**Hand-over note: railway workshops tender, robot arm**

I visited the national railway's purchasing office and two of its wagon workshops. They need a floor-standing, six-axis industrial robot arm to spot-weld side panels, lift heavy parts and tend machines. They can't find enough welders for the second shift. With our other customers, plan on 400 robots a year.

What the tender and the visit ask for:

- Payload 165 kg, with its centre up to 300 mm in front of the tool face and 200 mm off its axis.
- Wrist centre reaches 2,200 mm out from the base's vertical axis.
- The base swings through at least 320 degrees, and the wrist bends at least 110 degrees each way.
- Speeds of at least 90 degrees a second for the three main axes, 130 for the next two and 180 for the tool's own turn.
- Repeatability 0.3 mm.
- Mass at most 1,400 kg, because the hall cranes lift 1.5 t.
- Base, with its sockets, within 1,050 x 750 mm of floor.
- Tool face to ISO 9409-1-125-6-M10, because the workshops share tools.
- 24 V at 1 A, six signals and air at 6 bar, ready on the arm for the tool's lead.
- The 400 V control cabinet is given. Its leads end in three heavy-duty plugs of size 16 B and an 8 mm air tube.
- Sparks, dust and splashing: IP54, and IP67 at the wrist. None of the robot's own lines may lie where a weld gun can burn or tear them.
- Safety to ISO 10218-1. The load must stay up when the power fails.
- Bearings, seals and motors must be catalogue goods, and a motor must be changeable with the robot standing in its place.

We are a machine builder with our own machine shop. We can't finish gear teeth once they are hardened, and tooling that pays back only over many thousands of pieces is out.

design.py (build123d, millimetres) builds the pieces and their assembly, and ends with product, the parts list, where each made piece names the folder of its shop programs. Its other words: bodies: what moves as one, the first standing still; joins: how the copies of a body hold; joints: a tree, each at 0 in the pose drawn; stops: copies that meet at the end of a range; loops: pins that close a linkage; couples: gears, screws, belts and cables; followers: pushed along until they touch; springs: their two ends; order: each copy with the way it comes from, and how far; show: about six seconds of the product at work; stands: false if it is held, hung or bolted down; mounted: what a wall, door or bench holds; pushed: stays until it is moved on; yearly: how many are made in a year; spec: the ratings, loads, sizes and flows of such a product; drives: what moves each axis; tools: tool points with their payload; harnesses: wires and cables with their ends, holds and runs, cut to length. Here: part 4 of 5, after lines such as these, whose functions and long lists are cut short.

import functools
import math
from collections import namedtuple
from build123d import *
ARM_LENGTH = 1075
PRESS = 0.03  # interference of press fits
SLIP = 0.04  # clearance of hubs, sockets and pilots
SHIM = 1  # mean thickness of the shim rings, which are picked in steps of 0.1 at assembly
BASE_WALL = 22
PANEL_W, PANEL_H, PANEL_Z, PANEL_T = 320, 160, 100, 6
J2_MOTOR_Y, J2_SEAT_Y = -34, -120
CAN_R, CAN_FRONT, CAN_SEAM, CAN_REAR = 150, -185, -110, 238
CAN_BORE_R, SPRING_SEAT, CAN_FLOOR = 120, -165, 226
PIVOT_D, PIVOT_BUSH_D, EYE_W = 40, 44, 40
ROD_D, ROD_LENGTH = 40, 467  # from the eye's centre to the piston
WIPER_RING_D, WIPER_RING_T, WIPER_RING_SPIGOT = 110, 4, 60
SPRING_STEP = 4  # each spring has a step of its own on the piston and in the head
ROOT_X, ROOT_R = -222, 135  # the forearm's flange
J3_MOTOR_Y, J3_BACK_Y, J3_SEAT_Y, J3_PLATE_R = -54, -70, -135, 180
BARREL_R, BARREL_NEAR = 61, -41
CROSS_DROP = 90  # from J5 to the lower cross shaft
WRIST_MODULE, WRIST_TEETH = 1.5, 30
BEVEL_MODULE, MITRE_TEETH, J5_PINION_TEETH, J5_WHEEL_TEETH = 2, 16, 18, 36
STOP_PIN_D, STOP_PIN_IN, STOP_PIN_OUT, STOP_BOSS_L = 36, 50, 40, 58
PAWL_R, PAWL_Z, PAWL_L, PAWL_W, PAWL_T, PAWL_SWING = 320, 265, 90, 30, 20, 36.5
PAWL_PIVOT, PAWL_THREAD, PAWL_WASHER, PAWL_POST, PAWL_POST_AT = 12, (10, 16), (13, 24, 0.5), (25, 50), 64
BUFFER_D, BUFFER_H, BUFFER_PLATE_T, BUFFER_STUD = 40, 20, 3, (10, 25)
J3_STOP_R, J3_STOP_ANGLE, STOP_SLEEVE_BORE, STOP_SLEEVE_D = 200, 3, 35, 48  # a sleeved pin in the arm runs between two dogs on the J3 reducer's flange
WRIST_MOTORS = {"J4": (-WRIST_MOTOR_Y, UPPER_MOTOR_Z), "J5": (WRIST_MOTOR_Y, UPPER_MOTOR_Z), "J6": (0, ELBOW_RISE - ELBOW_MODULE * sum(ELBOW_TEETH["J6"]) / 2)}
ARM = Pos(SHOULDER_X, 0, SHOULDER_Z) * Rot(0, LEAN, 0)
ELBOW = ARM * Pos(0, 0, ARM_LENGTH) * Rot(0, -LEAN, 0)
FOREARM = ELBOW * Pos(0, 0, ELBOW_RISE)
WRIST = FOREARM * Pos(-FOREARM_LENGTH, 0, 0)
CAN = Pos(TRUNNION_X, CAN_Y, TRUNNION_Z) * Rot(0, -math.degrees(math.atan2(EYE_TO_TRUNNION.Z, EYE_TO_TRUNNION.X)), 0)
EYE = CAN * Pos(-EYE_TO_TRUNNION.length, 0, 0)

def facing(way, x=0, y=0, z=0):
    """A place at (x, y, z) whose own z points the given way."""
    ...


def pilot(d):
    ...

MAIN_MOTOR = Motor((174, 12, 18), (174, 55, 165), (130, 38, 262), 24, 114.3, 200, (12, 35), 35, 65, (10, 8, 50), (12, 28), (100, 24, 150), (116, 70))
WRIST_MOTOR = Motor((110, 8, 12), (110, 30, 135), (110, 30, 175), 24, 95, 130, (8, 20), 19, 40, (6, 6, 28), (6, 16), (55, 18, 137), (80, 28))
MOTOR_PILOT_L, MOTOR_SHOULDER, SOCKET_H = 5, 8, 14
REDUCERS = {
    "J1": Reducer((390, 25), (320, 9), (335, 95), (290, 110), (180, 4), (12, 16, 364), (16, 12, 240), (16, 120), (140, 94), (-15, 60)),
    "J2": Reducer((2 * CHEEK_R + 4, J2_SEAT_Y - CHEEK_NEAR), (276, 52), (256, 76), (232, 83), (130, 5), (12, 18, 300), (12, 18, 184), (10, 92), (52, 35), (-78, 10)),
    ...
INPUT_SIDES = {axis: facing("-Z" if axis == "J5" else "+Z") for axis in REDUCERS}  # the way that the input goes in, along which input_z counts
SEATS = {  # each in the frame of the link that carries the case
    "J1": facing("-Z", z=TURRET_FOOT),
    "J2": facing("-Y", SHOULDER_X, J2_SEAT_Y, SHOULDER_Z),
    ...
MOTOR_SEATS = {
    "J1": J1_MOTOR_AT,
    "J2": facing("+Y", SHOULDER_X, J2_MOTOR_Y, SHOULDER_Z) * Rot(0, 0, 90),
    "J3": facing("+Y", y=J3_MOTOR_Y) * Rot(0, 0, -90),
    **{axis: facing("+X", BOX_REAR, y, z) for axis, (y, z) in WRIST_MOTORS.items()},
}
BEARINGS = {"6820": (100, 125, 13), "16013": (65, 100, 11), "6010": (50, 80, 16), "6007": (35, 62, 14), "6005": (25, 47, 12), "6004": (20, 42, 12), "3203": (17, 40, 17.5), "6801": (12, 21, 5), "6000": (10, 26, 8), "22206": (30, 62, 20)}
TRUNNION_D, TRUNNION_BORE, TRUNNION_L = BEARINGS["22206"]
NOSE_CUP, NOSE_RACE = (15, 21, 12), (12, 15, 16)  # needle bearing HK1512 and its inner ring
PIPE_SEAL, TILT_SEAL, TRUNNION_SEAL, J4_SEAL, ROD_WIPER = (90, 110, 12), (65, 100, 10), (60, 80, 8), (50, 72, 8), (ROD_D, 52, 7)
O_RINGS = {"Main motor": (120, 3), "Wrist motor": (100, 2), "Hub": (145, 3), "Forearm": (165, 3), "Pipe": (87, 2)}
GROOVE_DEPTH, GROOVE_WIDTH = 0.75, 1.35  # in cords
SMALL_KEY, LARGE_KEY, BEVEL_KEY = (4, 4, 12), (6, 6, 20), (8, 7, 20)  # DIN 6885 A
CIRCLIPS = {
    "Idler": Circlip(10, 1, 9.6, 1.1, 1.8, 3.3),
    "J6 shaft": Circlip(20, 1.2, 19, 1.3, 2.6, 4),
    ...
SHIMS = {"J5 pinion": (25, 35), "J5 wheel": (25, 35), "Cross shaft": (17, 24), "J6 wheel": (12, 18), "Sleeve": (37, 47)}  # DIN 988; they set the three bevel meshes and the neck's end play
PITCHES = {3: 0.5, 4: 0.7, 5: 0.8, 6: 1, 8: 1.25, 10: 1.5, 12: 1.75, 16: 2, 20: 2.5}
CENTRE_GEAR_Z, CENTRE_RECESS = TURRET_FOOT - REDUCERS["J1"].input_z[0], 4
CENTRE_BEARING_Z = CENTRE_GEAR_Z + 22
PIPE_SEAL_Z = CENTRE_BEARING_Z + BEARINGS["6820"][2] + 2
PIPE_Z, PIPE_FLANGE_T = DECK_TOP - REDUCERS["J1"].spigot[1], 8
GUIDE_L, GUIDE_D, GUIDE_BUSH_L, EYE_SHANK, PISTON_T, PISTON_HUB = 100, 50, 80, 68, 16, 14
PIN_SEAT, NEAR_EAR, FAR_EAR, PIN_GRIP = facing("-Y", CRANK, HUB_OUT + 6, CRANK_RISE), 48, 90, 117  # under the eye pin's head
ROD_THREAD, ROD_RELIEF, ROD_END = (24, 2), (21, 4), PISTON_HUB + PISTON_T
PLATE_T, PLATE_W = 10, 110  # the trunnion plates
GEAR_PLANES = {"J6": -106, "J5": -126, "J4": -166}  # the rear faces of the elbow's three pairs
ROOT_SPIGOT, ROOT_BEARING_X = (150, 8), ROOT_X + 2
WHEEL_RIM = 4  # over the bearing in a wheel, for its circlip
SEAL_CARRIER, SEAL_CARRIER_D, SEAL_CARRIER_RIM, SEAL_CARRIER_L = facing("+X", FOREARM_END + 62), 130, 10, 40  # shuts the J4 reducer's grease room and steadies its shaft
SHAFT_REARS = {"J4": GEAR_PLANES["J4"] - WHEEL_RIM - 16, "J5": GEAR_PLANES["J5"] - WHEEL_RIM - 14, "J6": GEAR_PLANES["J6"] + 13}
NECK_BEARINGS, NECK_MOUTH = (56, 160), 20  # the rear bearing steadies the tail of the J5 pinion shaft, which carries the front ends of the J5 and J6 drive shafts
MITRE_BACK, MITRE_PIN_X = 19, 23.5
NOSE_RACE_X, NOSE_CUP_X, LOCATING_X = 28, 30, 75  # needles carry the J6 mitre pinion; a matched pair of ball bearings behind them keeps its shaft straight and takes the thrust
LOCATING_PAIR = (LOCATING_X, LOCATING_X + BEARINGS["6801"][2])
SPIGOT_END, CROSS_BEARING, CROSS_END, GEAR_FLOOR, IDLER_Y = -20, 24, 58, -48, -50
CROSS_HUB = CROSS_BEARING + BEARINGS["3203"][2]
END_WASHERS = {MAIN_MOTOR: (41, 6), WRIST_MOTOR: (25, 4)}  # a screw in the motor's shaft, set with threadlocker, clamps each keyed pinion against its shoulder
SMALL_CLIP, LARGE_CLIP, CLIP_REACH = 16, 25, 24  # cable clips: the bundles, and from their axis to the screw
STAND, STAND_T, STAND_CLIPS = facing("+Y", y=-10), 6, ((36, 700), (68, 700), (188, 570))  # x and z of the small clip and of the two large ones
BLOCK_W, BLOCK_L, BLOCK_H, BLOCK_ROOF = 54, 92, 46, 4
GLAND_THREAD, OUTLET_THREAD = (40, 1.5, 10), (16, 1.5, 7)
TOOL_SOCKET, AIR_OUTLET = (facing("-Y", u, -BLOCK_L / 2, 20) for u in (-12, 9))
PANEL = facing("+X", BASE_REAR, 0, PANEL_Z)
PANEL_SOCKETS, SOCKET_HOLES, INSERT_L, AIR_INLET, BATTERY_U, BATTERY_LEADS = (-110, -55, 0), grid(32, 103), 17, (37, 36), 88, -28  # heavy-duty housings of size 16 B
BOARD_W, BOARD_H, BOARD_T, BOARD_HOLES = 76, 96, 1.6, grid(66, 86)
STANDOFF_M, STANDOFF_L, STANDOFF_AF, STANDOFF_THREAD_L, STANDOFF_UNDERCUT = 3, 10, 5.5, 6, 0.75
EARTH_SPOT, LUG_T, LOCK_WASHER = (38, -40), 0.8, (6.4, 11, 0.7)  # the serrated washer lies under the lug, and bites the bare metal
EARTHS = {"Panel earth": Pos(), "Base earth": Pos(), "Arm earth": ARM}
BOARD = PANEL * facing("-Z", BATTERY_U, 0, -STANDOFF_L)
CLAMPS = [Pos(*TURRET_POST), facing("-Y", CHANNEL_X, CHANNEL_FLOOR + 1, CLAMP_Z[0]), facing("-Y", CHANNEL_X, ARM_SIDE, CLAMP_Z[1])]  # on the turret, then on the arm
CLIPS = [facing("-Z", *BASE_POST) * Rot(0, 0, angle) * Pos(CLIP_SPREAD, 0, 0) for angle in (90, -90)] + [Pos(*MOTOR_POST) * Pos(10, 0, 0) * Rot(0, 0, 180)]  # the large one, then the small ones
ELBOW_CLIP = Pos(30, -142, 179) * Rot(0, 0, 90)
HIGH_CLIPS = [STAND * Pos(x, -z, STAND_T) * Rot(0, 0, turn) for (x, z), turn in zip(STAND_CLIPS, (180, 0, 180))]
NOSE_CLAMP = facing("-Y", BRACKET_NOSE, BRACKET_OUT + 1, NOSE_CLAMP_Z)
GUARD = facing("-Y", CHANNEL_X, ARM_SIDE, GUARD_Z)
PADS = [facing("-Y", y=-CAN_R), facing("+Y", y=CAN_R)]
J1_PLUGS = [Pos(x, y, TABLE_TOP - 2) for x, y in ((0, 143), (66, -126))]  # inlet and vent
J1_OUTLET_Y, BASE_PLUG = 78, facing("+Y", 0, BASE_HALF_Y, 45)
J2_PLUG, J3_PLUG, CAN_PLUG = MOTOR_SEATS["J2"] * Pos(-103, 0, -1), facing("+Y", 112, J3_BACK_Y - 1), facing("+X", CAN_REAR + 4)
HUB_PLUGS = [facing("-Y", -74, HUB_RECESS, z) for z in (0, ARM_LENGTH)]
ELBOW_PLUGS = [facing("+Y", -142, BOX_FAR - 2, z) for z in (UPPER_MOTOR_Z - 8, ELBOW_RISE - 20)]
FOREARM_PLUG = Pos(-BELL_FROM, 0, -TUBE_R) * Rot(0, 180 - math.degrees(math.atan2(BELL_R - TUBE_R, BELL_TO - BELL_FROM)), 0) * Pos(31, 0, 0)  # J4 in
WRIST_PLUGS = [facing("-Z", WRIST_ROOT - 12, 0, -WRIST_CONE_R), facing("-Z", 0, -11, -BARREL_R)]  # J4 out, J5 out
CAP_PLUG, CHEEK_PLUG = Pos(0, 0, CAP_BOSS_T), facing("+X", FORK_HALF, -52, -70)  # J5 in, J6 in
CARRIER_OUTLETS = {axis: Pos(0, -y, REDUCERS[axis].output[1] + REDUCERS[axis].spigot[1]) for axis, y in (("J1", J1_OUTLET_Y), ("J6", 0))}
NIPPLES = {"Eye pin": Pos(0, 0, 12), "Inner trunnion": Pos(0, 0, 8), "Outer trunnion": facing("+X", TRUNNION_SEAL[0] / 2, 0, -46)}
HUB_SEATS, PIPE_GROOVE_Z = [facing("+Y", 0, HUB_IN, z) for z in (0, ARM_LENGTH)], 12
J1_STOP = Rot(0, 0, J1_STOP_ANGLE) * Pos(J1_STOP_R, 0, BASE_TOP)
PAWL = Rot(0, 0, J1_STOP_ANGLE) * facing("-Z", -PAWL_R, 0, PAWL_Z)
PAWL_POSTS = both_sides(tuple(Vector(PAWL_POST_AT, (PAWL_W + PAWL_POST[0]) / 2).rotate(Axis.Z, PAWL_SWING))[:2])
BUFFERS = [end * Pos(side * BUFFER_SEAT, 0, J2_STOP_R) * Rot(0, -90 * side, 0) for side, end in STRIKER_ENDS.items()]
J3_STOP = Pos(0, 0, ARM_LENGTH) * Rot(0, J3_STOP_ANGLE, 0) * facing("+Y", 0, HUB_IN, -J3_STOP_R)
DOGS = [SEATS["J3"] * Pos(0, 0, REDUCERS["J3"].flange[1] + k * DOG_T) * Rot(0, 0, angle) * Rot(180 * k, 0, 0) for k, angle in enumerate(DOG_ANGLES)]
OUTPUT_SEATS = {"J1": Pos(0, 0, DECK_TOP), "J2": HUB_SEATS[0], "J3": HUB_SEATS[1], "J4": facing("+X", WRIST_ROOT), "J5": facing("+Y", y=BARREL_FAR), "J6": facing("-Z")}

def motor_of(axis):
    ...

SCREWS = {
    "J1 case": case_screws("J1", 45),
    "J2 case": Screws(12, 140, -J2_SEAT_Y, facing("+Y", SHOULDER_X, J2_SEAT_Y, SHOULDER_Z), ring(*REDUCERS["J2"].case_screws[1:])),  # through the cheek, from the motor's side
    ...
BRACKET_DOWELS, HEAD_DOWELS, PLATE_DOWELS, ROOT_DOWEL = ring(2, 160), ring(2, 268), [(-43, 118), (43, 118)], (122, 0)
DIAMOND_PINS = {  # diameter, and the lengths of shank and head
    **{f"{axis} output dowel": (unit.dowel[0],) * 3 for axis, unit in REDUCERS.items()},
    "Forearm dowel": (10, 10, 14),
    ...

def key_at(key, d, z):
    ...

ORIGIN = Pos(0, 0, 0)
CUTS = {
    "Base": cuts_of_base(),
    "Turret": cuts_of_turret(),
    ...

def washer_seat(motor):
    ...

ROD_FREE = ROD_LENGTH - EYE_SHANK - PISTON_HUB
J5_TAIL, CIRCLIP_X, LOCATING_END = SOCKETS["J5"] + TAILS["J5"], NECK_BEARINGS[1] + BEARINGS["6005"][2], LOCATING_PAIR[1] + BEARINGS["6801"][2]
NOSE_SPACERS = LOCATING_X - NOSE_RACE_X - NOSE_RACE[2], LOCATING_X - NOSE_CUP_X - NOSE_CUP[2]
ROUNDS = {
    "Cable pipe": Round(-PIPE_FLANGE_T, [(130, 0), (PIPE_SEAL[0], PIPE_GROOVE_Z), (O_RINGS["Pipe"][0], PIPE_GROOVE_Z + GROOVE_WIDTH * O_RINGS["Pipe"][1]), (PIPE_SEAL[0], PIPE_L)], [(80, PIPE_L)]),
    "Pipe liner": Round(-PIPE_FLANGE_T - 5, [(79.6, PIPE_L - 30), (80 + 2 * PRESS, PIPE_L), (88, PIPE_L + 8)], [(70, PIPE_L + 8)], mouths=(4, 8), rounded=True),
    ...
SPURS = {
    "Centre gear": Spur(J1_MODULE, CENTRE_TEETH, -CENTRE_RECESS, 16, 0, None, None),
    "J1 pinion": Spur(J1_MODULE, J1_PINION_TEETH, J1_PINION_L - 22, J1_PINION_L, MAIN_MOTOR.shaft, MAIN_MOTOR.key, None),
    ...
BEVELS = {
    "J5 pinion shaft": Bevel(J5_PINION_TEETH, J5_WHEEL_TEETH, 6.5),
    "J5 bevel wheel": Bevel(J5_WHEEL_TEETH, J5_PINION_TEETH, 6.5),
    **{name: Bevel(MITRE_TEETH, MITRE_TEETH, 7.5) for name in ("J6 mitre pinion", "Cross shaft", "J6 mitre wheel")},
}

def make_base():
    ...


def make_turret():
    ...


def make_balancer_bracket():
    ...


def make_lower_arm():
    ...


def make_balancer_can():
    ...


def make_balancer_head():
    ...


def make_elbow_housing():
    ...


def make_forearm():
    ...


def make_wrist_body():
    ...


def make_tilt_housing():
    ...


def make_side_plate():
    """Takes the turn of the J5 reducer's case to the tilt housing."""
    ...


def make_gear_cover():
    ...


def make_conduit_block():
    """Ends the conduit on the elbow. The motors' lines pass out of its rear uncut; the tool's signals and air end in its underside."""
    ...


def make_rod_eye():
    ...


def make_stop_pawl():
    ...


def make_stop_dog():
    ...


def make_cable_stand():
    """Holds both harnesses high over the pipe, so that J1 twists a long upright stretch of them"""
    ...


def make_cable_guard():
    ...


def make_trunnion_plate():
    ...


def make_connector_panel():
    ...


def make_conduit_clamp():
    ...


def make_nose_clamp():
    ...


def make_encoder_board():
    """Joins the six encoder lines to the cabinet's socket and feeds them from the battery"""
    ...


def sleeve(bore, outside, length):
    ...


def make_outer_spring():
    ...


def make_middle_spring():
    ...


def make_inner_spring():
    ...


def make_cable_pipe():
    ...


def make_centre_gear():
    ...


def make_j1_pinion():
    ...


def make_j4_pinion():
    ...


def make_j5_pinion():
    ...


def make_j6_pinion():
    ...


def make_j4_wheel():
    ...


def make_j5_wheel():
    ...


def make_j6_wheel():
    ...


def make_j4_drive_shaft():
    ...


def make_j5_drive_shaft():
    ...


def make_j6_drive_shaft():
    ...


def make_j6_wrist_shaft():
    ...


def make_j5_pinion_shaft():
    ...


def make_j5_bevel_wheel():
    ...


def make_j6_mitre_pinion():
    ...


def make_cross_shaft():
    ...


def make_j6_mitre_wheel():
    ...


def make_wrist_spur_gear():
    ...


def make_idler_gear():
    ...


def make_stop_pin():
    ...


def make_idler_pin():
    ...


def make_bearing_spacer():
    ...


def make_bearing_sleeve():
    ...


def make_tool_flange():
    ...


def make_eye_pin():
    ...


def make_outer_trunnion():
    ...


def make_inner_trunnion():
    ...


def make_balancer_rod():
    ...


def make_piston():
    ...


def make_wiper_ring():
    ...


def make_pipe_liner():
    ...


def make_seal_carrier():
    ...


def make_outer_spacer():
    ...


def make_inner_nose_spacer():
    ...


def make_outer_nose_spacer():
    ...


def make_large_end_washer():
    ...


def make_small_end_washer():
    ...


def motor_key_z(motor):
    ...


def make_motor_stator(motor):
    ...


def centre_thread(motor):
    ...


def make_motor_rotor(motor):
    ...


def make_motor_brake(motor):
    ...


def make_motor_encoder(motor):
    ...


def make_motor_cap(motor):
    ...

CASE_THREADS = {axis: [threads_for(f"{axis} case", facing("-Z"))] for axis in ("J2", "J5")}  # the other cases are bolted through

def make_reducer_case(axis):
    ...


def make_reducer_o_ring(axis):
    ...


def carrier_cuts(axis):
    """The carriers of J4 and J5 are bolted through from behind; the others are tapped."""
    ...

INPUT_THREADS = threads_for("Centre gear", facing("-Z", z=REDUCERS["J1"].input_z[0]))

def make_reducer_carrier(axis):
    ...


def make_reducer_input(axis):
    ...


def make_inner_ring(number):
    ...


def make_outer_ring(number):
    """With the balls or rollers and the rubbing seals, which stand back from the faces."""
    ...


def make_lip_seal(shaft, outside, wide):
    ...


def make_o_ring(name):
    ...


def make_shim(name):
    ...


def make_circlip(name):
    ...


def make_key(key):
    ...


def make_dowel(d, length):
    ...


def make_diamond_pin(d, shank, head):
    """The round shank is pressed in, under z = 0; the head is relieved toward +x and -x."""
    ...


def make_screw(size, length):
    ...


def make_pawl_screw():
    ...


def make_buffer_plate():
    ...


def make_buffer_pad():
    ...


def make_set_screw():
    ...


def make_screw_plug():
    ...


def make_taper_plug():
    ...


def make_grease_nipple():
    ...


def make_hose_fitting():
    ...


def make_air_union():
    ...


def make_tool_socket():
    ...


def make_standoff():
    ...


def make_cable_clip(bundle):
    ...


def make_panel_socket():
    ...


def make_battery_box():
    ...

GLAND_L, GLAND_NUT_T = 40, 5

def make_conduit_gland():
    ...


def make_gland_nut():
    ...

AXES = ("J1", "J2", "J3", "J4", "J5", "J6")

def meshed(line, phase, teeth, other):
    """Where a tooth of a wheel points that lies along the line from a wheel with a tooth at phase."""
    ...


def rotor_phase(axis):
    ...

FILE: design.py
UNIT = {axis: link * SEATS[axis] for axis, link in zip(AXES, (ORIGIN, ORIGIN, ELBOW, FOREARM, WRIST, WRIST))}
MOTOR = {axis: (ORIGIN if axis in AXES[:2] else ELBOW) * MOTOR_SEATS[axis] for axis in AXES}
ROTOR = {axis: MOTOR[axis] * Rot(0, 0, rotor_phase(axis)) for axis in AXES}
PINION = {axis: ROTOR[axis] * facing("-Z", z=-MOTOR_SHOULDER) for axis in ("J1", *WRIST_MOTORS)}
WHEEL = {axis: FOREARM * facing("-X", x) for axis, x in sorted(GEAR_PLANES.items())}
SHAFT = {axis: FOREARM * facing("-X", x) for axis, x in SHAFT_REARS.items()}
NECK = WRIST * facing("+X")
UPPER_PHASE = 180 / MITRE_TEETH
IDLER_PHASE = meshed(-90, UPPER_PHASE, WRIST_TEETH, WRIST_TEETH)
LOWER_PHASE = meshed(-90, IDLER_PHASE, WRIST_TEETH, WRIST_TEETH)
CROSS = [WRIST * facing("-Y") * Rot(0, 0, UPPER_PHASE), WRIST * facing("-Y", z=-CROSS_DROP) * Rot(0, 0, LOWER_PHASE)]
IDLER = WRIST * facing("-Y", 0, IDLER_Y, -CROSS_DROP / 2) * Rot(0, 0, IDLER_PHASE)
INPUT_TURN = {"J2": Rot(0, 0, -90), "J3": Rot(0, 0, 90), "J5": Rot(0, 0, 180 / J5_WHEEL_TEETH), "J6": Rot(0, 0, 180 / MITRE_TEETH - LOWER_PHASE)}
J5_WHEEL = WRIST * facing("+Y") * INPUT_TURN["J5"]
J6_WHEEL = WRIST * facing("-Z", z=-CROSS_DROP) * INPUT_TURN["J6"]
EYE_PIN = ARM * PIN_SEAT
SIDE_PLATE, FLANGE, BLOCK = WRIST * SCREWS["Side plate"].place, WRIST * SCREWS["J6 output"].place, ELBOW * SCREWS["Block"].place
WIPER_RING = CAN * facing("-X", CAN_FRONT + 1)
OUTPUT = {axis: link * OUTPUT_SEATS[axis] for axis, link in zip(AXES, (ORIGIN, ARM, ARM, WRIST, WRIST, FLANGE))}
PLUGS = {"arm": [ARM * place for place in HUB_PLUGS], "J1": J1_PLUGS, "J2": [J2_PLUG], "elbow": [ELBOW * place for place in (J3_PLUG, *ELBOW_PLUGS)], "can": [CAN * CAN_PLUG]}
TAPER_PLUGS = {"base": [BASE_PLUG], "forearm": [FOREARM * FOREARM_PLUG], "wrist": [WRIST * place for place in WRIST_PLUGS], "cheek": [WRIST * CHEEK_PLUG], "cap": [SIDE_PLATE * CAP_PLUG], "flange": [UNIT["J6"] * CARRIER_OUTLETS["J6"]]}
GREASED = [link * place for link, place in zip((EYE_PIN, SCREWS["Inner trunnion"].place, SCREWS["Outer trunnion"].place), NIPPLES.values())]
HOSE_FITTINGS = [UNIT["J1"] * CARRIER_OUTLETS["J1"], BASE_PLUG * facing("-Z", z=-BASE_WALL - 1.3)]
AIR_UNIONS = [PANEL * Pos(*AIR_INLET, PANEL_T), BLOCK * AIR_OUTLET]


def up(z):
    return Pos(0, 0, z)


def screws(name, link=ORIGIN):
    s = SCREWS[name]
    return [link * s.place * Pos(u, v, s.grip) * make_screw(s.size, s.length) for u, v in s.spots]


def earth_seats(name):
    return [EARTHS[name] * SCREWS[name].place * Pos(u, v, 0) for u, v in SCREWS[name].spots]


def key_of(name):
    return CUTS[name][0].place * Rot(0, 0, 90)


def in_groove(name):
    return up((0.5 - GROOVE_DEPTH) * O_RINGS[name][1])


def output_dowel(axis):
    return OUTPUT[axis] * Pos(REDUCERS[axis].dowel[1], 0, 0) * make_diamond_pin(*DIAMOND_PINS[f"{axis} output dowel"])


def under_pinion_screw(axis):
    return PINION[axis] * up(washer_seat(motor_of(axis)) + END_WASHERS[motor_of(axis)][1])


def set_screw_of(name):
    return facing("+Y", 0, (SPURS[name].bore - SLIP) / 2 + 8, SPURS[name].set_screw)


if __name__ == "__main__":
    motor_pieces = (make_motor_stator, make_motor_rotor, make_motor_brake, make_motor_encoder, make_motor_cap)
    main_stator, main_rotor, main_brake, main_encoder, main_cap = (make(MAIN_MOTOR) for make in motor_pieces)
    wrist_stator, wrist_rotor, wrist_brake, wrist_encoder, wrist_cap = (make(WRIST_MOTOR) for make in motor_pieces)
    cross_shaft, spur_gear, trunnion_plate, conduit_clamp = make_cross_shaft(), make_wrist_spur_gear(), make_trunnion_plate(), make_conduit_clamp()
    small_clip, large_clip = make_cable_clip(SMALL_CLIP), make_cable_clip(LARGE_CLIP)
    stop_pin, stop_dog, buffer_plate, buffer_pad, lock_washer = make_stop_pin(), make_stop_dog(), make_buffer_plate(), make_buffer_pad(), sleeve(*LOCK_WASHER)
    set_screw, screw_plug, panel_socket, standoff = make_set_screw(), make_screw_plug(), make_panel_socket(), make_standoff()
    o_rings = {name: make_o_ring(name) for name in O_RINGS}
    taper_plug, grease_nipple, hose_fitting, air_union, small_end_washer = make_taper_plug(), make_grease_nipple(), make_hose_fitting(), make_air_union(), make_small_end_washer()
    assembly = Compound(children=[
        ORIGIN * make_base(),  # Base-1
        ORIGIN * make_turret(),  # Turret-1
        ORIGIN * make_balancer_bracket(),  # Balancer bracket-1
        ARM * make_lower_arm(),  # Lower arm-1
        ELBOW * make_elbow_housing(),  # Elbow housing-1
        FOREARM * make_forearm(),  # Forearm-1
        WRIST * make_wrist_body(),  # Wrist body-1
        WRIST * make_tilt_housing(),  # Tilt housing-1
        SIDE_PLATE * make_side_plate(),  # Side plate-1
        WRIST * SCREWS["Cover"].place * make_gear_cover(),  # Gear cover-1
        FLANGE * make_tool_flange(),  # Tool flange-1
        *[place * stop_pin for place in (J1_STOP, ARM * J3_STOP)],  # Stop pin
        PAWL * make_stop_pawl(),  # Stop pawl-1
        PAWL * make_pawl_screw(),  # Pawl screw-1
        PAWL * up(PAWL_T - PAWL_WASHER[2] - 0.2) * sleeve(*PAWL_WASHER),  # Pawl washer-1
        *[PAWL * Pos(u, v, PAWL_T - PAWL_POST[1]) * make_dowel(*PAWL_POST) for u, v in PAWL_POSTS],  # Pawl post
        *[place * buffer_plate for place in BUFFERS],  # Buffer plate
        *[place * buffer_pad for place in BUFFERS],  # Buffer pad
        ARM * J3_STOP * sleeve(STOP_SLEEVE_BORE, STOP_SLEEVE_D, STOP_PIN_OUT),  # Stop sleeve-1
        *[ELBOW * place * stop_dog for place in DOGS],  # Stop dog
        *[MOTOR[axis] * main_stator for axis in AXES[:3]],  # Main motor stator
        *[ROTOR[axis] * main_rotor for axis in AXES[:3]],  # Main motor rotor
        *[MOTOR[axis] * main_brake for axis in AXES[:3]],  # Main motor brake
        *[MOTOR[axis] * main_encoder for axis in AXES[:3]],  # Main motor encoder
        *[MOTOR[axis] * main_cap for axis in AXES[:3]],  # Main motor cap
        *[ROTOR[axis] * key_at(MAIN_MOTOR.key, MAIN_MOTOR.shaft, motor_key_z(MAIN_MOTOR)) * make_key(MAIN_MOTOR.key) for axis in AXES[:3]],  # Main motor key
        *[MOTOR[axis] * wrist_stator for axis in AXES[3:]],  # Wrist motor stator
        *[ROTOR[axis] * wrist_rotor for axis in AXES[3:]],  # Wrist motor rotor
        *[MOTOR[axis] * wrist_brake for axis in AXES[3:]],  # Wrist motor brake
        *[MOTOR[axis] * wrist_encoder for axis in AXES[3:]],  # Wrist motor encoder
        *[MOTOR[axis] * wrist_cap for axis in AXES[3:]],  # Wrist motor cap
        *[ROTOR[axis] * key_at(WRIST_MOTOR.key, WRIST_MOTOR.shaft, motor_key_z(WRIST_MOTOR)) * make_key(WRIST_MOTOR.key) for axis in AXES[3:]],  # Wrist motor key
        UNIT["J1"] * make_reducer_case("J1"),  # J1 reducer case-1
        UNIT["J1"] * make_reducer_carrier("J1"),  # J1 reducer carrier-1
        UNIT["J1"] * make_reducer_o_ring("J1"),  # J1 reducer O-ring-1
        UNIT["J1"] * make_reducer_input("J1"),  # J1 reducer input-1
        UNIT["J2"] * make_reducer_case("J2"),  # J2 reducer case-1
        ARM * facing("-Y", y=J2_SEAT_Y) * make_reducer_carrier("J2"),  # J2 reducer carrier-1
        UNIT["J2"] * make_reducer_o_ring("J2"),  # J2 reducer O-ring-1
        UNIT["J2"] * INPUT_TURN["J2"] * make_reducer_input("J2"),  # J2 reducer input-1
        UNIT["J3"] * make_reducer_case("J3"),  # J3 reducer case-1
        ARM * facing("-Y", 0, J3_SEAT_Y, ARM_LENGTH) * make_reducer_carrier("J3"),  # J3 reducer carrier-1
        UNIT["J3"] * make_reducer_o_ring("J3"),  # J3 reducer O-ring-1
        UNIT["J3"] * INPUT_TURN["J3"] * make_reducer_input("J3"),  # J3 reducer input-1
        UNIT["J4"] * make_reducer_case("J4"),  # J4 reducer case-1
        UNIT["J4"] * make_reducer_carrier("J4"),  # J4 reducer carrier-1
        UNIT["J4"] * make_reducer_o_ring("J4"),  # J4 reducer O-ring-1
        UNIT["J4"] * make_reducer_input("J4"),  # J4 reducer input-1
        UNIT["J5"] * make_reducer_case("J5"),  # J5 reducer case-1
        UNIT["J5"] * make_reducer_carrier("J5"),  # J5 reducer carrier-1
        UNIT["J5"] * make_reducer_o_ring("J5"),  # J5 reducer O-ring-1
        UNIT["J5"] * INPUT_SIDES["J5"] * INPUT_TURN["J5"] * make_reducer_input("J5"),  # J5 reducer input-1
        UNIT["J6"] * make_reducer_case("J6"),  # J6 reducer case-1
        UNIT["J6"] * make_reducer_carrier("J6"),  # J6 reducer carrier-1
        UNIT["J6"] * make_reducer_o_ring("J6"),  # J6 reducer O-ring-1
        UNIT["J6"] * INPUT_TURN["J6"] * make_reducer_input("J6"),  # J6 reducer input-1
        output_dowel("J1"),  # J1 output dowel-1
        output_dowel("J2"),  # J2 output dowel-1
        output_dowel("J3"),  # J3 output dowel-1
        output_dowel("J4"),  # J4 output dowel-1
        output_dowel("J5"),  # J5 output dowel-1
        output_dowel("J6"),  # J6 output dowel-1
        FOREARM * facing("-X", ROOT_X, *ROOT_DOWEL) * make_diamond_pin(*DIAMOND_PINS["Forearm dowel"]),  # Forearm dowel-1

        up(PIPE_Z) * make_cable_pipe(),  # Cable pipe-1
        up(PIPE_Z) * make_pipe_liner(),  # Pipe liner-1
        up(CENTRE_GEAR_Z) * make_centre_gear(),  # Centre gear-1
        up(CENTRE_BEARING_Z) * make_inner_ring("6820"),  # Centre bearing inner ring-1
        up(CENTRE_BEARING_Z) * make_outer_ring("6820"),  # Centre bearing outer ring-1
        facing("-Z", z=PIPE_SEAL_Z + PIPE_SEAL[2]) * make_lip_seal(*PIPE_SEAL),  # Pipe seal-1
        PINION["J1"] * make_j1_pinion(),  # J1 pinion-1
        PINION["J4"] * make_j4_pinion(),  # J4 pinion-1
        PINION["J5"] * make_j5_pinion(),  # J5 pinion-1
        PINION["J6"] * make_j6_pinion(),  # J6 pinion-1
        WHEEL["J4"] * make_j4_wheel(),  # J4 wheel-1
        SHAFT["J4"] * make_j4_drive_shaft(),  # J4 drive shaft-1
        WHEEL["J5"] * make_j5_wheel(),  # J5 wheel-1
        SHAFT["J5"] * make_j5_drive_shaft(),  # J5 drive shaft-1
        WHEEL["J6"] * make_j6_wheel(),  # J6 wheel-1
        SHAFT["J6"] * make_j6_drive_shaft(),  # J6 drive shaft-1
        PINION["J1"] * up(washer_seat(MAIN_MOTOR)) * make_large_end_washer(),  # Large end washer-1
        *[PINION[axis] * up(washer_seat(WRIST_MOTOR)) * small_end_washer for axis in WRIST_MOTORS],  # Small end washer
        under_pinion_screw("J1") * make_screw(12, 30),  # Large pinion screw-1
        *[under_pinion_screw(axis) * make_screw(6, 16) for axis in WRIST_MOTORS],  # Small pinion screw
        *[place * set_screw_of(f"{axis} wheel") * set_screw for axis, place in WHEEL.items()],  # Wheel set screw
        *[place * key_of(f"{axis} drive shaft") * make_key(LARGE_KEY) for axis, place in SHAFT.items()],  # Wheel key
        FOREARM * facing("-X", ROOT_BEARING_X) * make_inner_ring("6010"),  # J4 shaft bearing inner ring-1
        FOREARM * facing("-X", ROOT_BEARING_X) * make_outer_ring("6010"),  # J4 shaft bearing outer ring-1
        WHEEL["J4"] * up(WHEEL_RIM) * make_inner_ring("6007"),  # J5 shaft bearing inner ring-1
        WHEEL["J4"] * up(WHEEL_RIM) * make_outer_ring("6007"),  # J5 shaft bearing outer ring-1
        WHEEL["J5"] * up(WHEEL_RIM) * make_inner_ring("6004"),  # J6 shaft bearing inner ring-1
        WHEEL["J5"] * up(WHEEL_RIM) * make_outer_ring("6004"),  # J6 shaft bearing outer ring-1
        FOREARM * facing("+X", ROOT_BEARING_X) * make_circlip("Forearm"),  # Forearm circlip-1
        WHEEL["J4"] * facing("-Z", z=WHEEL_RIM) * make_circlip("J4 wheel"),  # J4 wheel circlip-1
        WHEEL["J5"] * facing("-Z", z=WHEEL_RIM) * make_circlip("J5 wheel"),  # J5 wheel circlip-1
        WHEEL["J4"] * up(WHEEL_RIM + BEARINGS["6007"][2]) * make_circlip("J5 shaft"),  # J5 shaft circlip-1
        WHEEL["J5"] * up(WHEEL_RIM + BEARINGS["6004"][2]) * make_circlip("J6 shaft"),  # J6 shaft circlip-1
        FOREARM * SEAL_CARRIER * make_seal_carrier(),  # Seal carrier-1
        FOREARM * SEAL_CARRIER * facing("-Z", z=SEAL_CARRIER_L) * make_lip_seal(*J4_SEAL),  # J4 shaft seal-1
        NECK * make_j5_pinion_shaft(),  # J5 pinion shaft-1
        NECK * make_j6_wrist_shaft(),  # J6 wrist shaft-1
        NECK * make_j6_mitre_pinion(),  # J6 mitre pinion-1
        NECK * up(NECK_BEARINGS[0]) * make_inner_ring("6005"),  # Front neck bearing inner ring-1
        NECK * up(NECK_BEARINGS[0]) * make_outer_ring("6005"),  # Front neck bearing outer ring-1
        NECK * up(NECK_BEARINGS[1]) * make_inner_ring("6005"),  # Rear neck bearing inner ring-1
        NECK * up(NECK_BEARINGS[1]) * make_outer_ring("6005"),  # Rear neck bearing outer ring-1
        NECK * up(NOSE_CUP_X) * sleeve(NOSE_CUP[0] + SLIP, *NOSE_CUP[1:]),  # Nose bearing-1
        NECK * up(NOSE_RACE_X) * sleeve(*NOSE_RACE),  # Nose race-1
        NECK * up(LOCATING_X - NOSE_SPACERS[0]) * make_inner_nose_spacer(),  # Inner nose spacer-1
        NECK * up(LOCATING_X - NOSE_SPACERS[1]) * make_outer_nose_spacer(),  # Outer nose spacer-1
        *[NECK * up(x) * make_inner_ring("6801") for x in LOCATING_PAIR],  # Locating bearing inner ring
        *[NECK * up(x) * make_outer_ring("6801") for x in LOCATING_PAIR],  # Locating bearing outer ring
        NECK * up(NECK_BEARINGS[0] + BEARINGS["6005"][2]) * make_bearing_spacer(),  # Bearing spacer-1
        NECK * up(NECK_BEARINGS[0] + BEARINGS["6005"][2]) * make_outer_spacer(),  # Outer spacer-1
        NECK * up(NECK_BEARINGS[0] - SHIM) * make_shim("J5 pinion"),  # J5 pinion shim-1
        NECK * up(CIRCLIP_X) * make_shim("Sleeve"),  # Sleeve shim-1
        NECK * up(CIRCLIP_X + SHIM) * make_bearing_sleeve(),  # Bearing sleeve-1
        NECK * up(CIRCLIP_X) * make_circlip("Neck"),  # Neck circlip-1
        NECK * up(J5_TAIL - 11) * sleeve(12 + SLIP, 16, 10),  # Needle bearing-1
        NECK * facing("+X", -9, 0, MITRE_PIN_X) * make_dowel(4, 18),  # Cross pin-1
        J5_WHEEL * make_j5_bevel_wheel(),  # J5 bevel wheel-1
        J6_WHEEL * make_j6_mitre_wheel(),  # J6 mitre wheel-1
        J5_WHEEL * up(ROUNDS["J5 bevel wheel"].start) * make_shim("J5 wheel"),  # J5 wheel shim-1
        J6_WHEEL * up(ROUNDS["J6 mitre wheel"].outside[0][1]) * make_shim("J6 wheel"),  # J6 wheel shim-1
        *[place * up(CROSS_BEARING - SHIM) * make_shim("Cross shaft") for place in CROSS],  # Cross shaft shim
        IDLER * make_idler_gear(),  # Idler gear-1
        IDLER * make_idler_pin(),  # Idler pin-1
        IDLER * make_inner_ring("6000"),  # Idler bearing inner ring-1
        IDLER * make_outer_ring("6000"),  # Idler bearing outer ring-1
        IDLER * up(BEARINGS["6000"][2]) * make_circlip("Idler"),  # Idler circlip-1
        J5_WHEEL * key_of("J5 bevel wheel") * make_key(BEVEL_KEY),  # J5 input key-1
        J6_WHEEL * key_of("J6 mitre wheel") * make_key(SMALL_KEY),  # J6 input key-1
        *[place * cross_shaft for place in CROSS],  # Cross shaft
        *[place * up(CROSS_HUB) * spur_gear for place in CROSS],  # Wrist spur gear
        *[place * key_of("Cross shaft") * make_key(SMALL_KEY) for place in CROSS],  # Cross shaft key
        *[place * up(CROSS_HUB) * make_circlip("Cross shaft") for place in CROSS],  # Cross shaft circlip
        *[place * up(CROSS_BEARING) * make_inner_ring("3203") for place in CROSS],  # Cross bearing inner ring
        *[place * up(CROSS_BEARING) * make_outer_ring("3203") for place in CROSS],  # Cross bearing outer ring
        WRIST * facing("-Y", y=SPIGOT_END) * make_inner_ring("16013"),  # Tilt bearing inner ring-1
        WRIST * facing("-Y", y=SPIGOT_END) * make_outer_ring("16013"),  # Tilt bearing outer ring-1
        WRIST * facing("+Y", y=BARREL_NEAR - 0.3) * make_lip_seal(*TILT_SEAL),  # Tilt seal-1
        SIDE_PLATE * Pos(*PLATE_DOWELS[0], -12) * make_dowel(10, 24),  # Side plate dowel-1
        SIDE_PLATE * Pos(*PLATE_DOWELS[1], 0) * make_diamond_pin(*DIAMOND_PINS["Side plate diamond pin"]),  # Side plate diamond pin-1
        CAN * make_balancer_can(),  # Balancer can-1
        CAN * make_balancer_head(),  # Balancer head-1
        CAN * facing("-X", CAN_FRONT + GUIDE_L) * sleeve(ROD_D, GUIDE_D, GUIDE_BUSH_L),  # Guide bush-1
        CAN * facing("+X", SPRING_SEAT) * make_outer_spring(),  # Outer spring-1
        CAN * facing("+X", SPRING_SEAT - SPRING_STEP) * make_middle_spring(),  # Middle spring-1
        CAN * facing("+X", SPRING_SEAT - 2 * SPRING_STEP) * make_inner_spring(),  # Inner spring-1
        EYE * facing("+X", EYE_SHANK) * make_balancer_rod(),  # Balancer rod-1
        EYE * facing("+X", ROD_LENGTH) * make_piston(),  # Piston-1
        EYE * facing("-Y") * make_rod_eye(),  # Rod eye-1
        EYE_PIN * make_eye_pin(),  # Eye pin-1
        EYE_PIN * facing("-Z", z=-PIN_GRIP) * make_circlip("Eye pin"),  # Eye pin circlip-1
        SCREWS["Outer trunnion"].place * make_outer_trunnion(),  # Outer trunnion-1
        SCREWS["Inner trunnion"].place * make_inner_trunnion(),  # Inner trunnion-1
        WIPER_RING * make_wiper_ring(),  # Wiper ring-1
        WIPER_RING * facing("-Z", z=WIPER_RING_T) * make_lip_seal(*ROD_WIPER),  # Rod wiper-1
        EYE * facing("-Y", y=EYE_W / 2) * sleeve(PIVOT_D, PIVOT_BUSH_D, EYE_W),  # Eye bush-1
        *[CAN * pad * up(-TRUNNION_L) * make_inner_ring("22206") for pad in PADS],  # Trunnion bearing inner ring
        *[CAN * pad * up(-TRUNNION_L) * make_outer_ring("22206") for pad in PADS],  # Trunnion bearing outer ring
        *[CAN * pad * trunnion_plate for pad in PADS],  # Trunnion plate
        *[CAN * pad * facing("-Z", z=PLATE_T) * make_lip_seal(*TRUNNION_SEAL) for pad in PADS],  # Trunnion seal
        CAN * SCREWS["Head"].place * Pos(*HEAD_DOWELS[0], -22) * make_dowel(12, 40),  # Head dowel-1
        CAN * SCREWS["Head"].place * Pos(*HEAD_DOWELS[1], 0) * make_diamond_pin(*DIAMOND_PINS["Head diamond pin"]),  # Head diamond pin-1
        SCREWS["Bracket"].place * Pos(*BRACKET_DOWELS[0], -22) * make_dowel(12, 40),  # Bracket dowel-1
        SCREWS["Bracket"].place * Pos(*BRACKET_DOWELS[1], 0) * Rot(180, 0, 0) * make_diamond_pin(*DIAMOND_PINS["Bracket diamond pin"]),  # Bracket diamond pin-1
        *[place * screw_plug for places in PLUGS.values() for place in places],  # Screw plug
        *[place * Pos(0, 0, -0.5) * taper_plug for places in TAPER_PLUGS.values() for place in places],  # Taper plug
        *[place * grease_nipple for place in GREASED],  # Grease nipple
        *[place * hose_fitting for place in HOSE_FITTINGS],  # Hose fitting
        *[MOTOR[axis] * in_groove("Main motor") * o_rings["Main motor"] for axis in AXES[:3]],  # Main motor O-ring
        *[MOTOR[axis] * in_groove("Wrist motor") * o_rings["Wrist motor"] for axis in AXES[3:]],  # Wrist motor O-ring
        *[ARM * seat * in_groove("Hub") * o_rings["Hub"] for seat in HUB_SEATS],  # Hub O-ring
        ELBOW * SCREWS["Forearm"].place * in_groove("Forearm") * o_rings["Forearm"],  # Forearm O-ring-1
        up(PIPE_Z + PIPE_GROOVE_Z + GROOVE_WIDTH * O_RINGS["Pipe"][1] / 2) * o_rings["Pipe"],  # Pipe O-ring-1
        CLAMPS[0] * conduit_clamp,  # Conduit clamp-1
        *[ARM * place * conduit_clamp for place in CLAMPS[1:]],  # Conduit clamp
        *[place * large_clip for place in (CLIPS[0], ELBOW * ELBOW_CLIP, *HIGH_CLIPS[1:])],  # Large cable clip
        *[place * small_clip for place in (*CLIPS[1:], HIGH_CLIPS[0])],  # Small cable clip
        STAND * make_cable_stand(),  # Cable stand-1
        *[PANEL * Pos(u, 0, PANEL_T) * panel_socket for u in PANEL_SOCKETS],  # Panel socket
        PANEL * Pos(BATTERY_U, 0, PANEL_T) * make_battery_box(),  # Battery box-1
        *[BOARD * Pos(u, v, -STANDOFF_L) * standoff for u, v in BOARD_HOLES],  # Standoff
        BLOCK * make_conduit_block(),  # Conduit block-1
        BLOCK * up(BLOCK_H) * make_conduit_gland(),  # Conduit gland-1
        BLOCK * up(BLOCK_H - BLOCK_ROOF - GLAND_NUT_T) * make_gland_nut(),  # Gland nut-1
        BLOCK * TOOL_SOCKET * make_tool_socket(),  # Tool socket-1
        *[place * air_union for place in AIR_UNIONS],  # Air union
        NOSE_CLAMP * make_nose_clamp(),  # Nose clamp-1
        ARM * GUARD * make_cable_guard(),  # Cable guard-1
        PANEL * make_connector_panel(),  # Connector panel-1
        BOARD * make_encoder_board(),  # Encoder board-1
        *screws("J1 case"),  # J1 case screw
        *screws("J1 output"),  # J1 output screw
        *screws("J1 motor"),  # J1 motor screw
        *screws("J2 case"),  # J2 case screw
        *screws("J2 motor"),  # J2 motor screw
        *screws("Centre gear"),  # Centre gear screw
        *screws("Pipe"),  # Pipe screw
        *screws("Panel"),  # Panel screw
        *screws("Socket"),  # Socket screw
        *screws("Battery"),  # Battery screw
        *[place * lock_washer for place in earth_seats("Panel earth")],  # Panel earth washer
        *[place * lock_washer for place in earth_seats("Base earth")],  # Base earth washer
        *[place * lock_washer for place in earth_seats("Arm earth")],  # Arm earth washer
        *screws("Panel earth"),  # Panel earth screw
        *screws("Base earth"),  # Base earth screw
        *screws("Arm earth", ARM),  # Arm earth screw
        *screws("Board"),  # Board screw
        *screws("Base clip"),  # Base clip screw
        *screws("Turret clip"),  # Turret clip screw
        *screws("Stand"),  # Stand screw
        *screws("Stand clip"),  # Stand clip screw
        *screws("Turret clamp"),  # Turret clamp screw
        *screws("Nose clamp"),  # Nose clamp screw
        *screws("Bracket"),  # Bracket screw
        *screws("Outer trunnion"),  # Outer trunnion screw
        *screws("Inner trunnion"),  # Inner trunnion screw
        *screws("J2 output", ARM),  # J2 output screw
        *screws("J3 output", ARM),  # J3 output screw
        *screws("Lower clamp", ARM),  # Lower clamp screw
        *screws("Upper clamp", ARM),  # Upper clamp screw
        *screws("Guard", ARM),  # Guard screw
        *screws("Outer plate", CAN),  # Outer plate screw
        *screws("Inner plate", CAN),  # Inner plate screw
        *screws("Head", CAN),  # Head screw
        *screws("J3 case", ELBOW),  # J3 case screw
        *screws("J3 dog", ELBOW),  # J3 dog screw
        *screws("J3 motor", ELBOW),  # J3 motor screw
        *screws("J4 motor", ELBOW),  # J4 motor screw
        *screws("J5 motor", ELBOW),  # J5 motor screw
        *screws("J6 motor", ELBOW),  # J6 motor screw
        *screws("Forearm", ELBOW),  # Forearm screw
        *screws("Elbow clip", ELBOW),  # Elbow clip screw
        *screws("Block", ELBOW),  # Block screw
        *screws("J4 case", FOREARM),  # J4 case screw
        *screws("J4 output", WRIST),  # J4 output screw
        *screws("J5 case", WRIST),  # J5 case screw
        *screws("J5 output", WRIST),  # J5 output screw
        *screws("J6 case", WRIST),  # J6 case screw
        *screws("J6 output", WRIST),  # J6 output screw
        *screws("Side plate", WRIST),  # Side plate screw
        *screws("Cover", WRIST),  # Cover screw
    ])


# ======================================================================== Product

YELLOW, BLACK, OCHRE = "#f7b91e paint", "#1e1e20 paint", "#d99a1c plastic"
GEAR_STEEL = "case-hardening steel 16MnCr5"
MADE = {
    ("cast iron", BLACK): ["Base"],
    ("cast iron", YELLOW): ["Balancer can", "Balancer head"],
    ("ductile iron", YELLOW): ["Turret", "Balancer bracket", "Lower arm", "Elbow housing", "Forearm", "Wrist body", "Tilt housing", "Side plate"],
    ("mild steel S235", YELLOW): ["Cable guard", "Conduit clamp", "Trunnion plate", "Cable stand"],
    ("structural steel S355", YELLOW): ["Stop dog", "Stop pawl"],
    ("spring steel", YELLOW): ["Nose clamp"],
    ("mild steel S235", BLACK): ["Connector panel"],
    ("aluminium 6061-T6", YELLOW): ["Gear cover", "Conduit block"],
    ("aluminium 6061-T6", "aluminium"): ["Seal carrier"],
    ("steel C45", "blackened steel"): ["Tool flange", "Rod eye", "Piston", "Wiper ring"],
    ("steel C45", "steel"): ["Cable pipe", "J4 drive shaft", "J5 drive shaft", "Bearing spacer", "Outer spacer", "Inner nose spacer", "Outer nose spacer", "Bearing sleeve", "Idler pin", "Large end washer", "Small end washer"],
    ("steel C45", "ground steel"): ["J6 drive shaft"],
    ("alloy steel 42CrMo4", "steel"): ["Outer trunnion", "Inner trunnion"],
    ("alloy steel 42CrMo4", "blackened steel"): ["Stop pin"],
    ("alloy steel 42CrMo4", YELLOW): ["Eye pin"],
    ("alloy steel 42CrMo4", "chrome"): ["Balancer rod"],
    (GEAR_STEEL, "steel"): [*SPURS, *BEVELS, "J6 wrist shaft"],
    ("acetal (POM)", "black plastic"): ["Pipe liner"],
    ("spring steel", "blackened steel"): ["Outer spring", "Middle spring", "Inner spring"],
    ("FR4", "green plastic"): ["Encoder board"],
}

# ratio; rated and peak N m and degrees a second at the joint; kg of case, carrier and input; colour of case and carrier
# The rated torques are the reducers' own, for life; each motor gives them through gearing that is 80% efficient, without end up to its rated speed and for the seconds of a move above it.
# The controller holds J2 and J3 to 9300 of their reducers' 12250 N m at start and stop, which the hubs' screws carry 1.5 times over.
# It holds J4 and J5 to 1800 of 2500 N m and J6 to 850 of 1250, for the sake of the wrist's bevel gears and screws.
# Allowed wrist moments: 921 N m at J4 and J5, 461 N m at J6. The centre of 165 kg may lie 569 from J5 and 285 from J6.
RATINGS = {
    "J1": (50, 3100, 7800, 110, (24, 42, 4.5), ("blackened steel", "steel")),
    "J2": (210, 4900, 9300, 110, (22, 34.5, 0.5), (YELLOW, YELLOW)),
    "J3": (210, 4900, 9300, 110, (24, 32.5, 0.5), (YELLOW, YELLOW)),
    "J4": (81, 1000, 1800, 150, (5.6, 6.8, 0.6), ("black paint", "steel")),
    "J5": (60, 1000, 1800, 150, (5.6, 7.3, 0.1), (YELLOW, YELLOW)),
    "J6": (81, 500, 850, 220, (2.6, 3.8, 0.1), ("black paint", "blackened steel")),
}


def copies(name, count):
    return [f"{name}-{k + 1}" for k in range(count)]


def bolts(*names):
    return [copy for name in names for copy in copies(f"{name} screw", len(SCREWS[name].spots))]


def plugs(*groups):
    owners = {name: [group for group, places in table.items() for place in places] for name, table in (("Screw plug", PLUGS), ("Taper plug", TAPER_PLUGS))}
    return [f"{name}-{k}" for name in owners for k, group in enumerate(owners[name], 1) if group in groups]


def first(*names):
    return [f"{name}-1" for name in names]


def xyz(place, x=0, y=0, z=0):
    return [round(v, 3) for v in (place * Pos(x, y, z)).position]


def way(place, x=0, y=0, z=1):
    return [round(v, 6) for v in (place * Pos(x, y, z)).position - place.position]


def thread(male, d, pitch, start, end):
    return {"male": male, "d": d, "pitch": pitch, "from": start, "to": end}


def listed(*cuts):
    sizes = [(cut, cut.extra, cut.floor) if cut.kind == "tap" else (cut, 1, -cut.extra) for cut in cuts if cut.kind in ("tap", "port")]
    return [thread(False, cut.size, pitch, xyz(cut.place, u, v), xyz(cut.place, u, v, end)) for cut, pitch, end in sizes for u, v in cut.spots]


def bought(name, finish, grams, material="steel", **more):
    return {"bought": name, "finish": finish, "material": material, "grams": round(grams, 1), **more}


def reducer_pieces(axis):
    ratio, rated, peak, speed, (case, carrier, shaft), (outer, inner) = RATINGS[axis]
    name = f"{'hollow ' * (axis in ('J1', 'J4'))}cycloidal reducer {ratio}:1, {rated} N m, with angular contact main bearings and lip seal"
    return {
        f"{axis} reducer case": bought(name, outer, 1000 * case, threads=listed(*CASE_THREADS.get(axis, ()))),
        f"{axis} reducer carrier": bought(name, inner, 1000 * carrier, threads=listed(*carrier_cuts(axis))),
        f"{axis} reducer input": bought(name, "steel", 1000 * shaft, threads=listed(INPUT_THREADS) if axis == "J1" else []),
        f"{axis} reducer O-ring": bought(name, "black rubber", REDUCERS[axis].pilot[0] / 50, "rubber NBR"),
    }


def servo_pieces(kind, name, *grams):
    finishes = {"stator": "black paint", "rotor": "steel", "brake": "zinc steel", "encoder": "green plastic", "cap": "#c8201c plastic"}
    return {f"{kind} motor {part}": bought(f"{name}, with 90 V spring-applied brake and absolute encoder that also reports the thermal protector", finish, g) for (part, finish), g in zip(finishes.items(), grams)}


def key_piece(key):
    return bought("parallel key DIN6885 A {} x {} x {}, steel C45".format(*key), "bright steel", math.prod(key) * 0.0074, "steel C45")


def seal_piece(shaft, outside, wide):
    return bought(f"rotary shaft seal {shaft} x {outside} x {wide}, type A, nbr", "black rubber", 0.06 * outside * wide, "rubber")


def circlip_piece(clip):
    kind = "shaft circlip DIN 471" if clip.groove < clip.seat else "bore circlip DIN 472"
    return bought(f"{kind} {clip.seat} x {clip.thick}, groove {clip.groove} x {clip.wide}", "blackened steel", 0.021 * clip.seat * clip.back * clip.thick, "spring steel", flexible=True)


# Each ball or roller bearing: its number, its tight rings, and for each copy the shaft and the housing that it sits between.
# The other ring is a push fit between shoulders or circlips, or floats. Those that are tight on both rings have more play inside.
ROLLING_BEARINGS = {
    "Centre bearing": ("6820", ["inner", "outer"], [("Centre gear-1", "Turret-1")]),
    "J4 shaft bearing": ("6010", ["inner"], [("J4 drive shaft-1", "Forearm-1")]),
    "J5 shaft bearing": ("6007", ["inner", "outer"], [("J5 drive shaft-1", "J4 wheel-1")]),
    "J6 shaft bearing": ("6004", ["outer"], [("J6 drive shaft-1", "J5 wheel-1")]),
    "Front neck bearing": ("6005", ["inner"], [("J5 pinion shaft-1", "Wrist body-1")]),
    "Rear neck bearing": ("6005", ["inner"], [("J5 pinion shaft-1", "Wrist body-1")]),
    "Locating bearing": ("6801", ["inner", "outer"], [("J6 wrist shaft-1", "J5 pinion shaft-1")] * 2),
    "Tilt bearing": ("16013", ["inner", "outer"], [("Tilt housing-1", "Wrist body-1")]),
    "Cross bearing": ("3203", ["inner"], [(shaft, "Tilt housing-1") for shaft in copies("Cross shaft", 2)]),
    "Idler bearing": ("6000", ["outer"], [("Idler pin-1", "Idler gear-1")]),
    "Trunnion bearing": ("22206", ["outer"], [(pin, "Balancer can-1") for pin in first("Outer trunnion", "Inner trunnion")]),
}
RING_SEATS = [(f"{name} {side} ring-{k + 1}", seat, side in tight) for name, (number, tight, places) in ROLLING_BEARINGS.items() for k, pair in enumerate(places) for side, seat in zip(("inner", "outer"), pair)]
SPECIAL_BEARINGS = {
    "6820": bought("thin section bearing 100 x 125 x 13, radial, clearance C3, 18.3 kN", "ground steel", 155),
    "16013": bought("deep groove ball bearing 16013, 65 x 100 x 11, clearance C3, 22.5 kN", "ground steel", 150),
    "6007": bought("sealed deep groove ball bearing 6007 C4, 35 x 62 x 14", "ground steel", 78),
    "3203": bought("double row angular contact ball bearing 3203, 17 x 40 x 17.5, 14.3 kN", "ground steel", 48),
    "6801": bought("sealed deep groove ball bearing 6801 C4, 12 x 21 x 5, 1.9 kN, matched in pairs", "ground steel", 3),
}

PIECES = {name: {"folder": name.lower().replace(" ", "_"), "material": material, "finish": finish} for (material, finish), names in MADE.items() for name in names}
PIECES["Balancer rod"]["threads"] = [thread(True, *ROD_THREAD, [0, 0, -ROD_RELIEF[1]], [0, 0, -ROD_END]), thread(True, *ROD_THREAD, [0, 0, ROD_FREE + ROD_RELIEF[1]], [0, 0, ROD_FREE + ROD_END])]
PIECES["Piston"]["threads"] = [thread(False, *ROD_THREAD, [0, 0, -PISTON_HUB], [0, 0, PISTON_T])]
PIECES["Rod eye"]["threads"] = listed(CUTS["Rod eye"][1])
PIECES |= {name: piece for axis in AXES for name, piece in reducer_pieces(axis).items()}
PIECES |= servo_pieces("Main", "AC servo motor 400 V 6.3 kW, 174 frame, rated 30 N m at 2000 rpm and 20 A, 90 N m peak, 4000 rpm at most", 15700, 10000, 4000, 200, 120)
PIECES |= servo_pieces("Wrist", "AC servo motor 400 V 2.1 kW, 110 frame, rated 8 N m at 2500 rpm and 5.5 A, 24 N m peak, 4000 rpm at most", 4700, 2400, 900, 150, 80)
PIECES["Main motor rotor"]["threads"], PIECES["Wrist motor rotor"]["threads"] = listed(centre_thread(MAIN_MOTOR)), listed(centre_thread(WRIST_MOTOR))
PIECES |= {f"{name} screw": {"bought": f"ISO4762 M{s.size}x{s.length}", "finish": "blackened steel"} for name, s in SCREWS.items()}
PIECES |= {f"{name} {side} ring": SPECIAL_BEARINGS.get(number, {"bought": f"BEARING {number}"}) for name, (number, tight, places) in ROLLING_BEARINGS.items() for side in ("inner", "outer")}
PIECES |= {f"Trunnion bearing {side} ring": bought("spherical roller bearing 22206, 30 x 62 x 20, 64 kN, 60 kN static", "ground steel", grams) for side, grams in (("inner", 75), ("outer", 215))}
PIECES |= {f"{name} circlip": circlip_piece(clip) for name, clip in CIRCLIPS.items()}
PIECES |= {f"{name} shim": bought(f"shim ring {bore} x {outside} x {SHIM}, steel, DIN 988", "bright steel", 0.0062 * (outside**2 - bore**2) * SHIM) for name, (bore, outside) in SHIMS.items()}
PIECES |= {name: bought(f"diamond locating pin, hardened and ground, shank {d + PRESS:.2f} x {shank}, head {pilot(d):.2f} x {head}", "ground steel", 0.0062 * d**2 * (shank + 0.65 * head)) for name, (d, shank, head) in DIAMOND_PINS.items()}

PIECES |= {f"{name} key": key_piece(key) for key, names in ((MAIN_MOTOR.key, ["Main motor"]), (WRIST_MOTOR.key, ["Wrist motor"]), (LARGE_KEY, ["Wheel"]), (BEVEL_KEY, ["J5 input"]), (SMALL_KEY, ["J6 input", "Cross shaft"])) for name in names}
PIECES |= {f"{name} O-ring": {"bought": f"ORING {bore}x{cord}", "material": "rubber NBR"} for name, (bore, cord) in O_RINGS.items()}
BUFFER = f"polyurethane stop buffer {BUFFER_D} x {BUFFER_H}, 90 Shore A, bonded to a steel plate with stud M{BUFFER_STUD[0]} x {BUFFER_STUD[1]}"
OUTLET_SHANK = [thread(True, *OUTLET_THREAD[:2], [0, 0, 0], [0, 0, -OUTLET_THREAD[2]])]
PIECES |= {
    "Large pinion screw": {"bought": "ISO4762 M12x30"},
    "Small pinion screw": {"bought": "ISO4762 M6x16"},
    "Wheel set screw": {"bought": "ISO4026 M6x8"},
    "Cross pin": {"bought": "ISO2338 4x18"},
    "Side plate dowel": {"bought": "ISO2338 10x24"},
    "Head dowel": {"bought": "ISO2338 12x40"},
    "Bracket dowel": {"bought": "ISO2338 12x40"},
    "Pawl post": {"bought": "ISO2338 {}x{}".format(*PAWL_POST)},
    "Pawl washer": {"bought": f"DIN137 M{PAWL_PIVOT}"},
    "Pawl screw": bought(f"shoulder screw {PAWL_PIVOT} x {PAWL_T}, M{PAWL_THREAD[0]}, ISO 7379, 12.9", "blackened steel", 40.2, "alloy steel 12.9", threads=[thread(True, PAWL_THREAD[0], PITCHES[PAWL_THREAD[0]], [0, 0, -3], [0, 0, -PAWL_THREAD[1]])]),
    "Buffer plate": bought(BUFFER, "zinc steel", 43, threads=[thread(True, BUFFER_STUD[0], PITCHES[BUFFER_STUD[0]], [0, 0, 0], [0, 0, -BUFFER_STUD[1]])]),
    "Buffer pad": bought(BUFFER, OCHRE, 25, "polyurethane rubber, 90 Shore A"),
    "Stop sleeve": bought(f"polyurethane buffer bush {STOP_SLEEVE_BORE} x {STOP_SLEEVE_D} x {STOP_PIN_OUT}, 90 Shore A", OCHRE, 39, "polyurethane rubber, 90 Shore A"),
    "Pipe seal": seal_piece(*PIPE_SEAL),
    "Tilt seal": seal_piece(*TILT_SEAL),
    "J4 shaft seal": seal_piece(*J4_SEAL),
    "Trunnion seal": seal_piece(*TRUNNION_SEAL),
    "Rod wiper": bought("metal-cased rod wiper {} x {} x {}, nbr".format(*ROD_WIPER), "black rubber", 14, "rubber"),
    "Needle bearing": bought("drawn cup needle bearing HK1210, 12 x 16 x 10", "bright steel", 4.6),
    "Nose bearing": bought("drawn cup needle bearing HK1512, {} x {} x {}".format(*NOSE_CUP), "bright steel", 11),
    "Nose race": bought("hardened and ground needle race IR {} x {} x {}".format(*NOSE_RACE), "ground steel", 8, "bearing steel 100Cr6"),
    "Eye bush": bought("wrapped bronze bush 40 x 44 x 40, with grease pockets and a lip seal at each end", "bronze", 78, "bronze"),
    "Guide bush": bought(f"self-lubricating bronze bush {ROD_D} x {GUIDE_D} x {GUIDE_BUSH_L}, graphite-plugged", "bronze", 400, "bronze"),
    "Screw plug": bought("screw plug DIN908 M10x1, steel, hexagon socket 5", "blackened steel", 7, threads=[thread(True, 10, 1, [0, 0, 0], [0, 0, -8])]),
    "Taper plug": bought("taper screw plug DIN906 M10x1, steel, hexagon socket 5", "zinc steel", 3.9, threads=[thread(True, 10, 1, [0, 0, 0], [0, 0, -8])]),
    "Grease nipple": bought("grease nipple M10x1, DIN 71412 A, straight", "blackened steel", 7, threads=[thread(True, 10, 1, [0, 0, 0], [0, 0, -5.5])]),
    "Hose fitting": bought("push-in fitting M10x1, 8 mm tube, straight", "zinc steel", 16, "brass", threads=[thread(True, 10, 1, [0, 0, 0], [0, 0, -7])]),
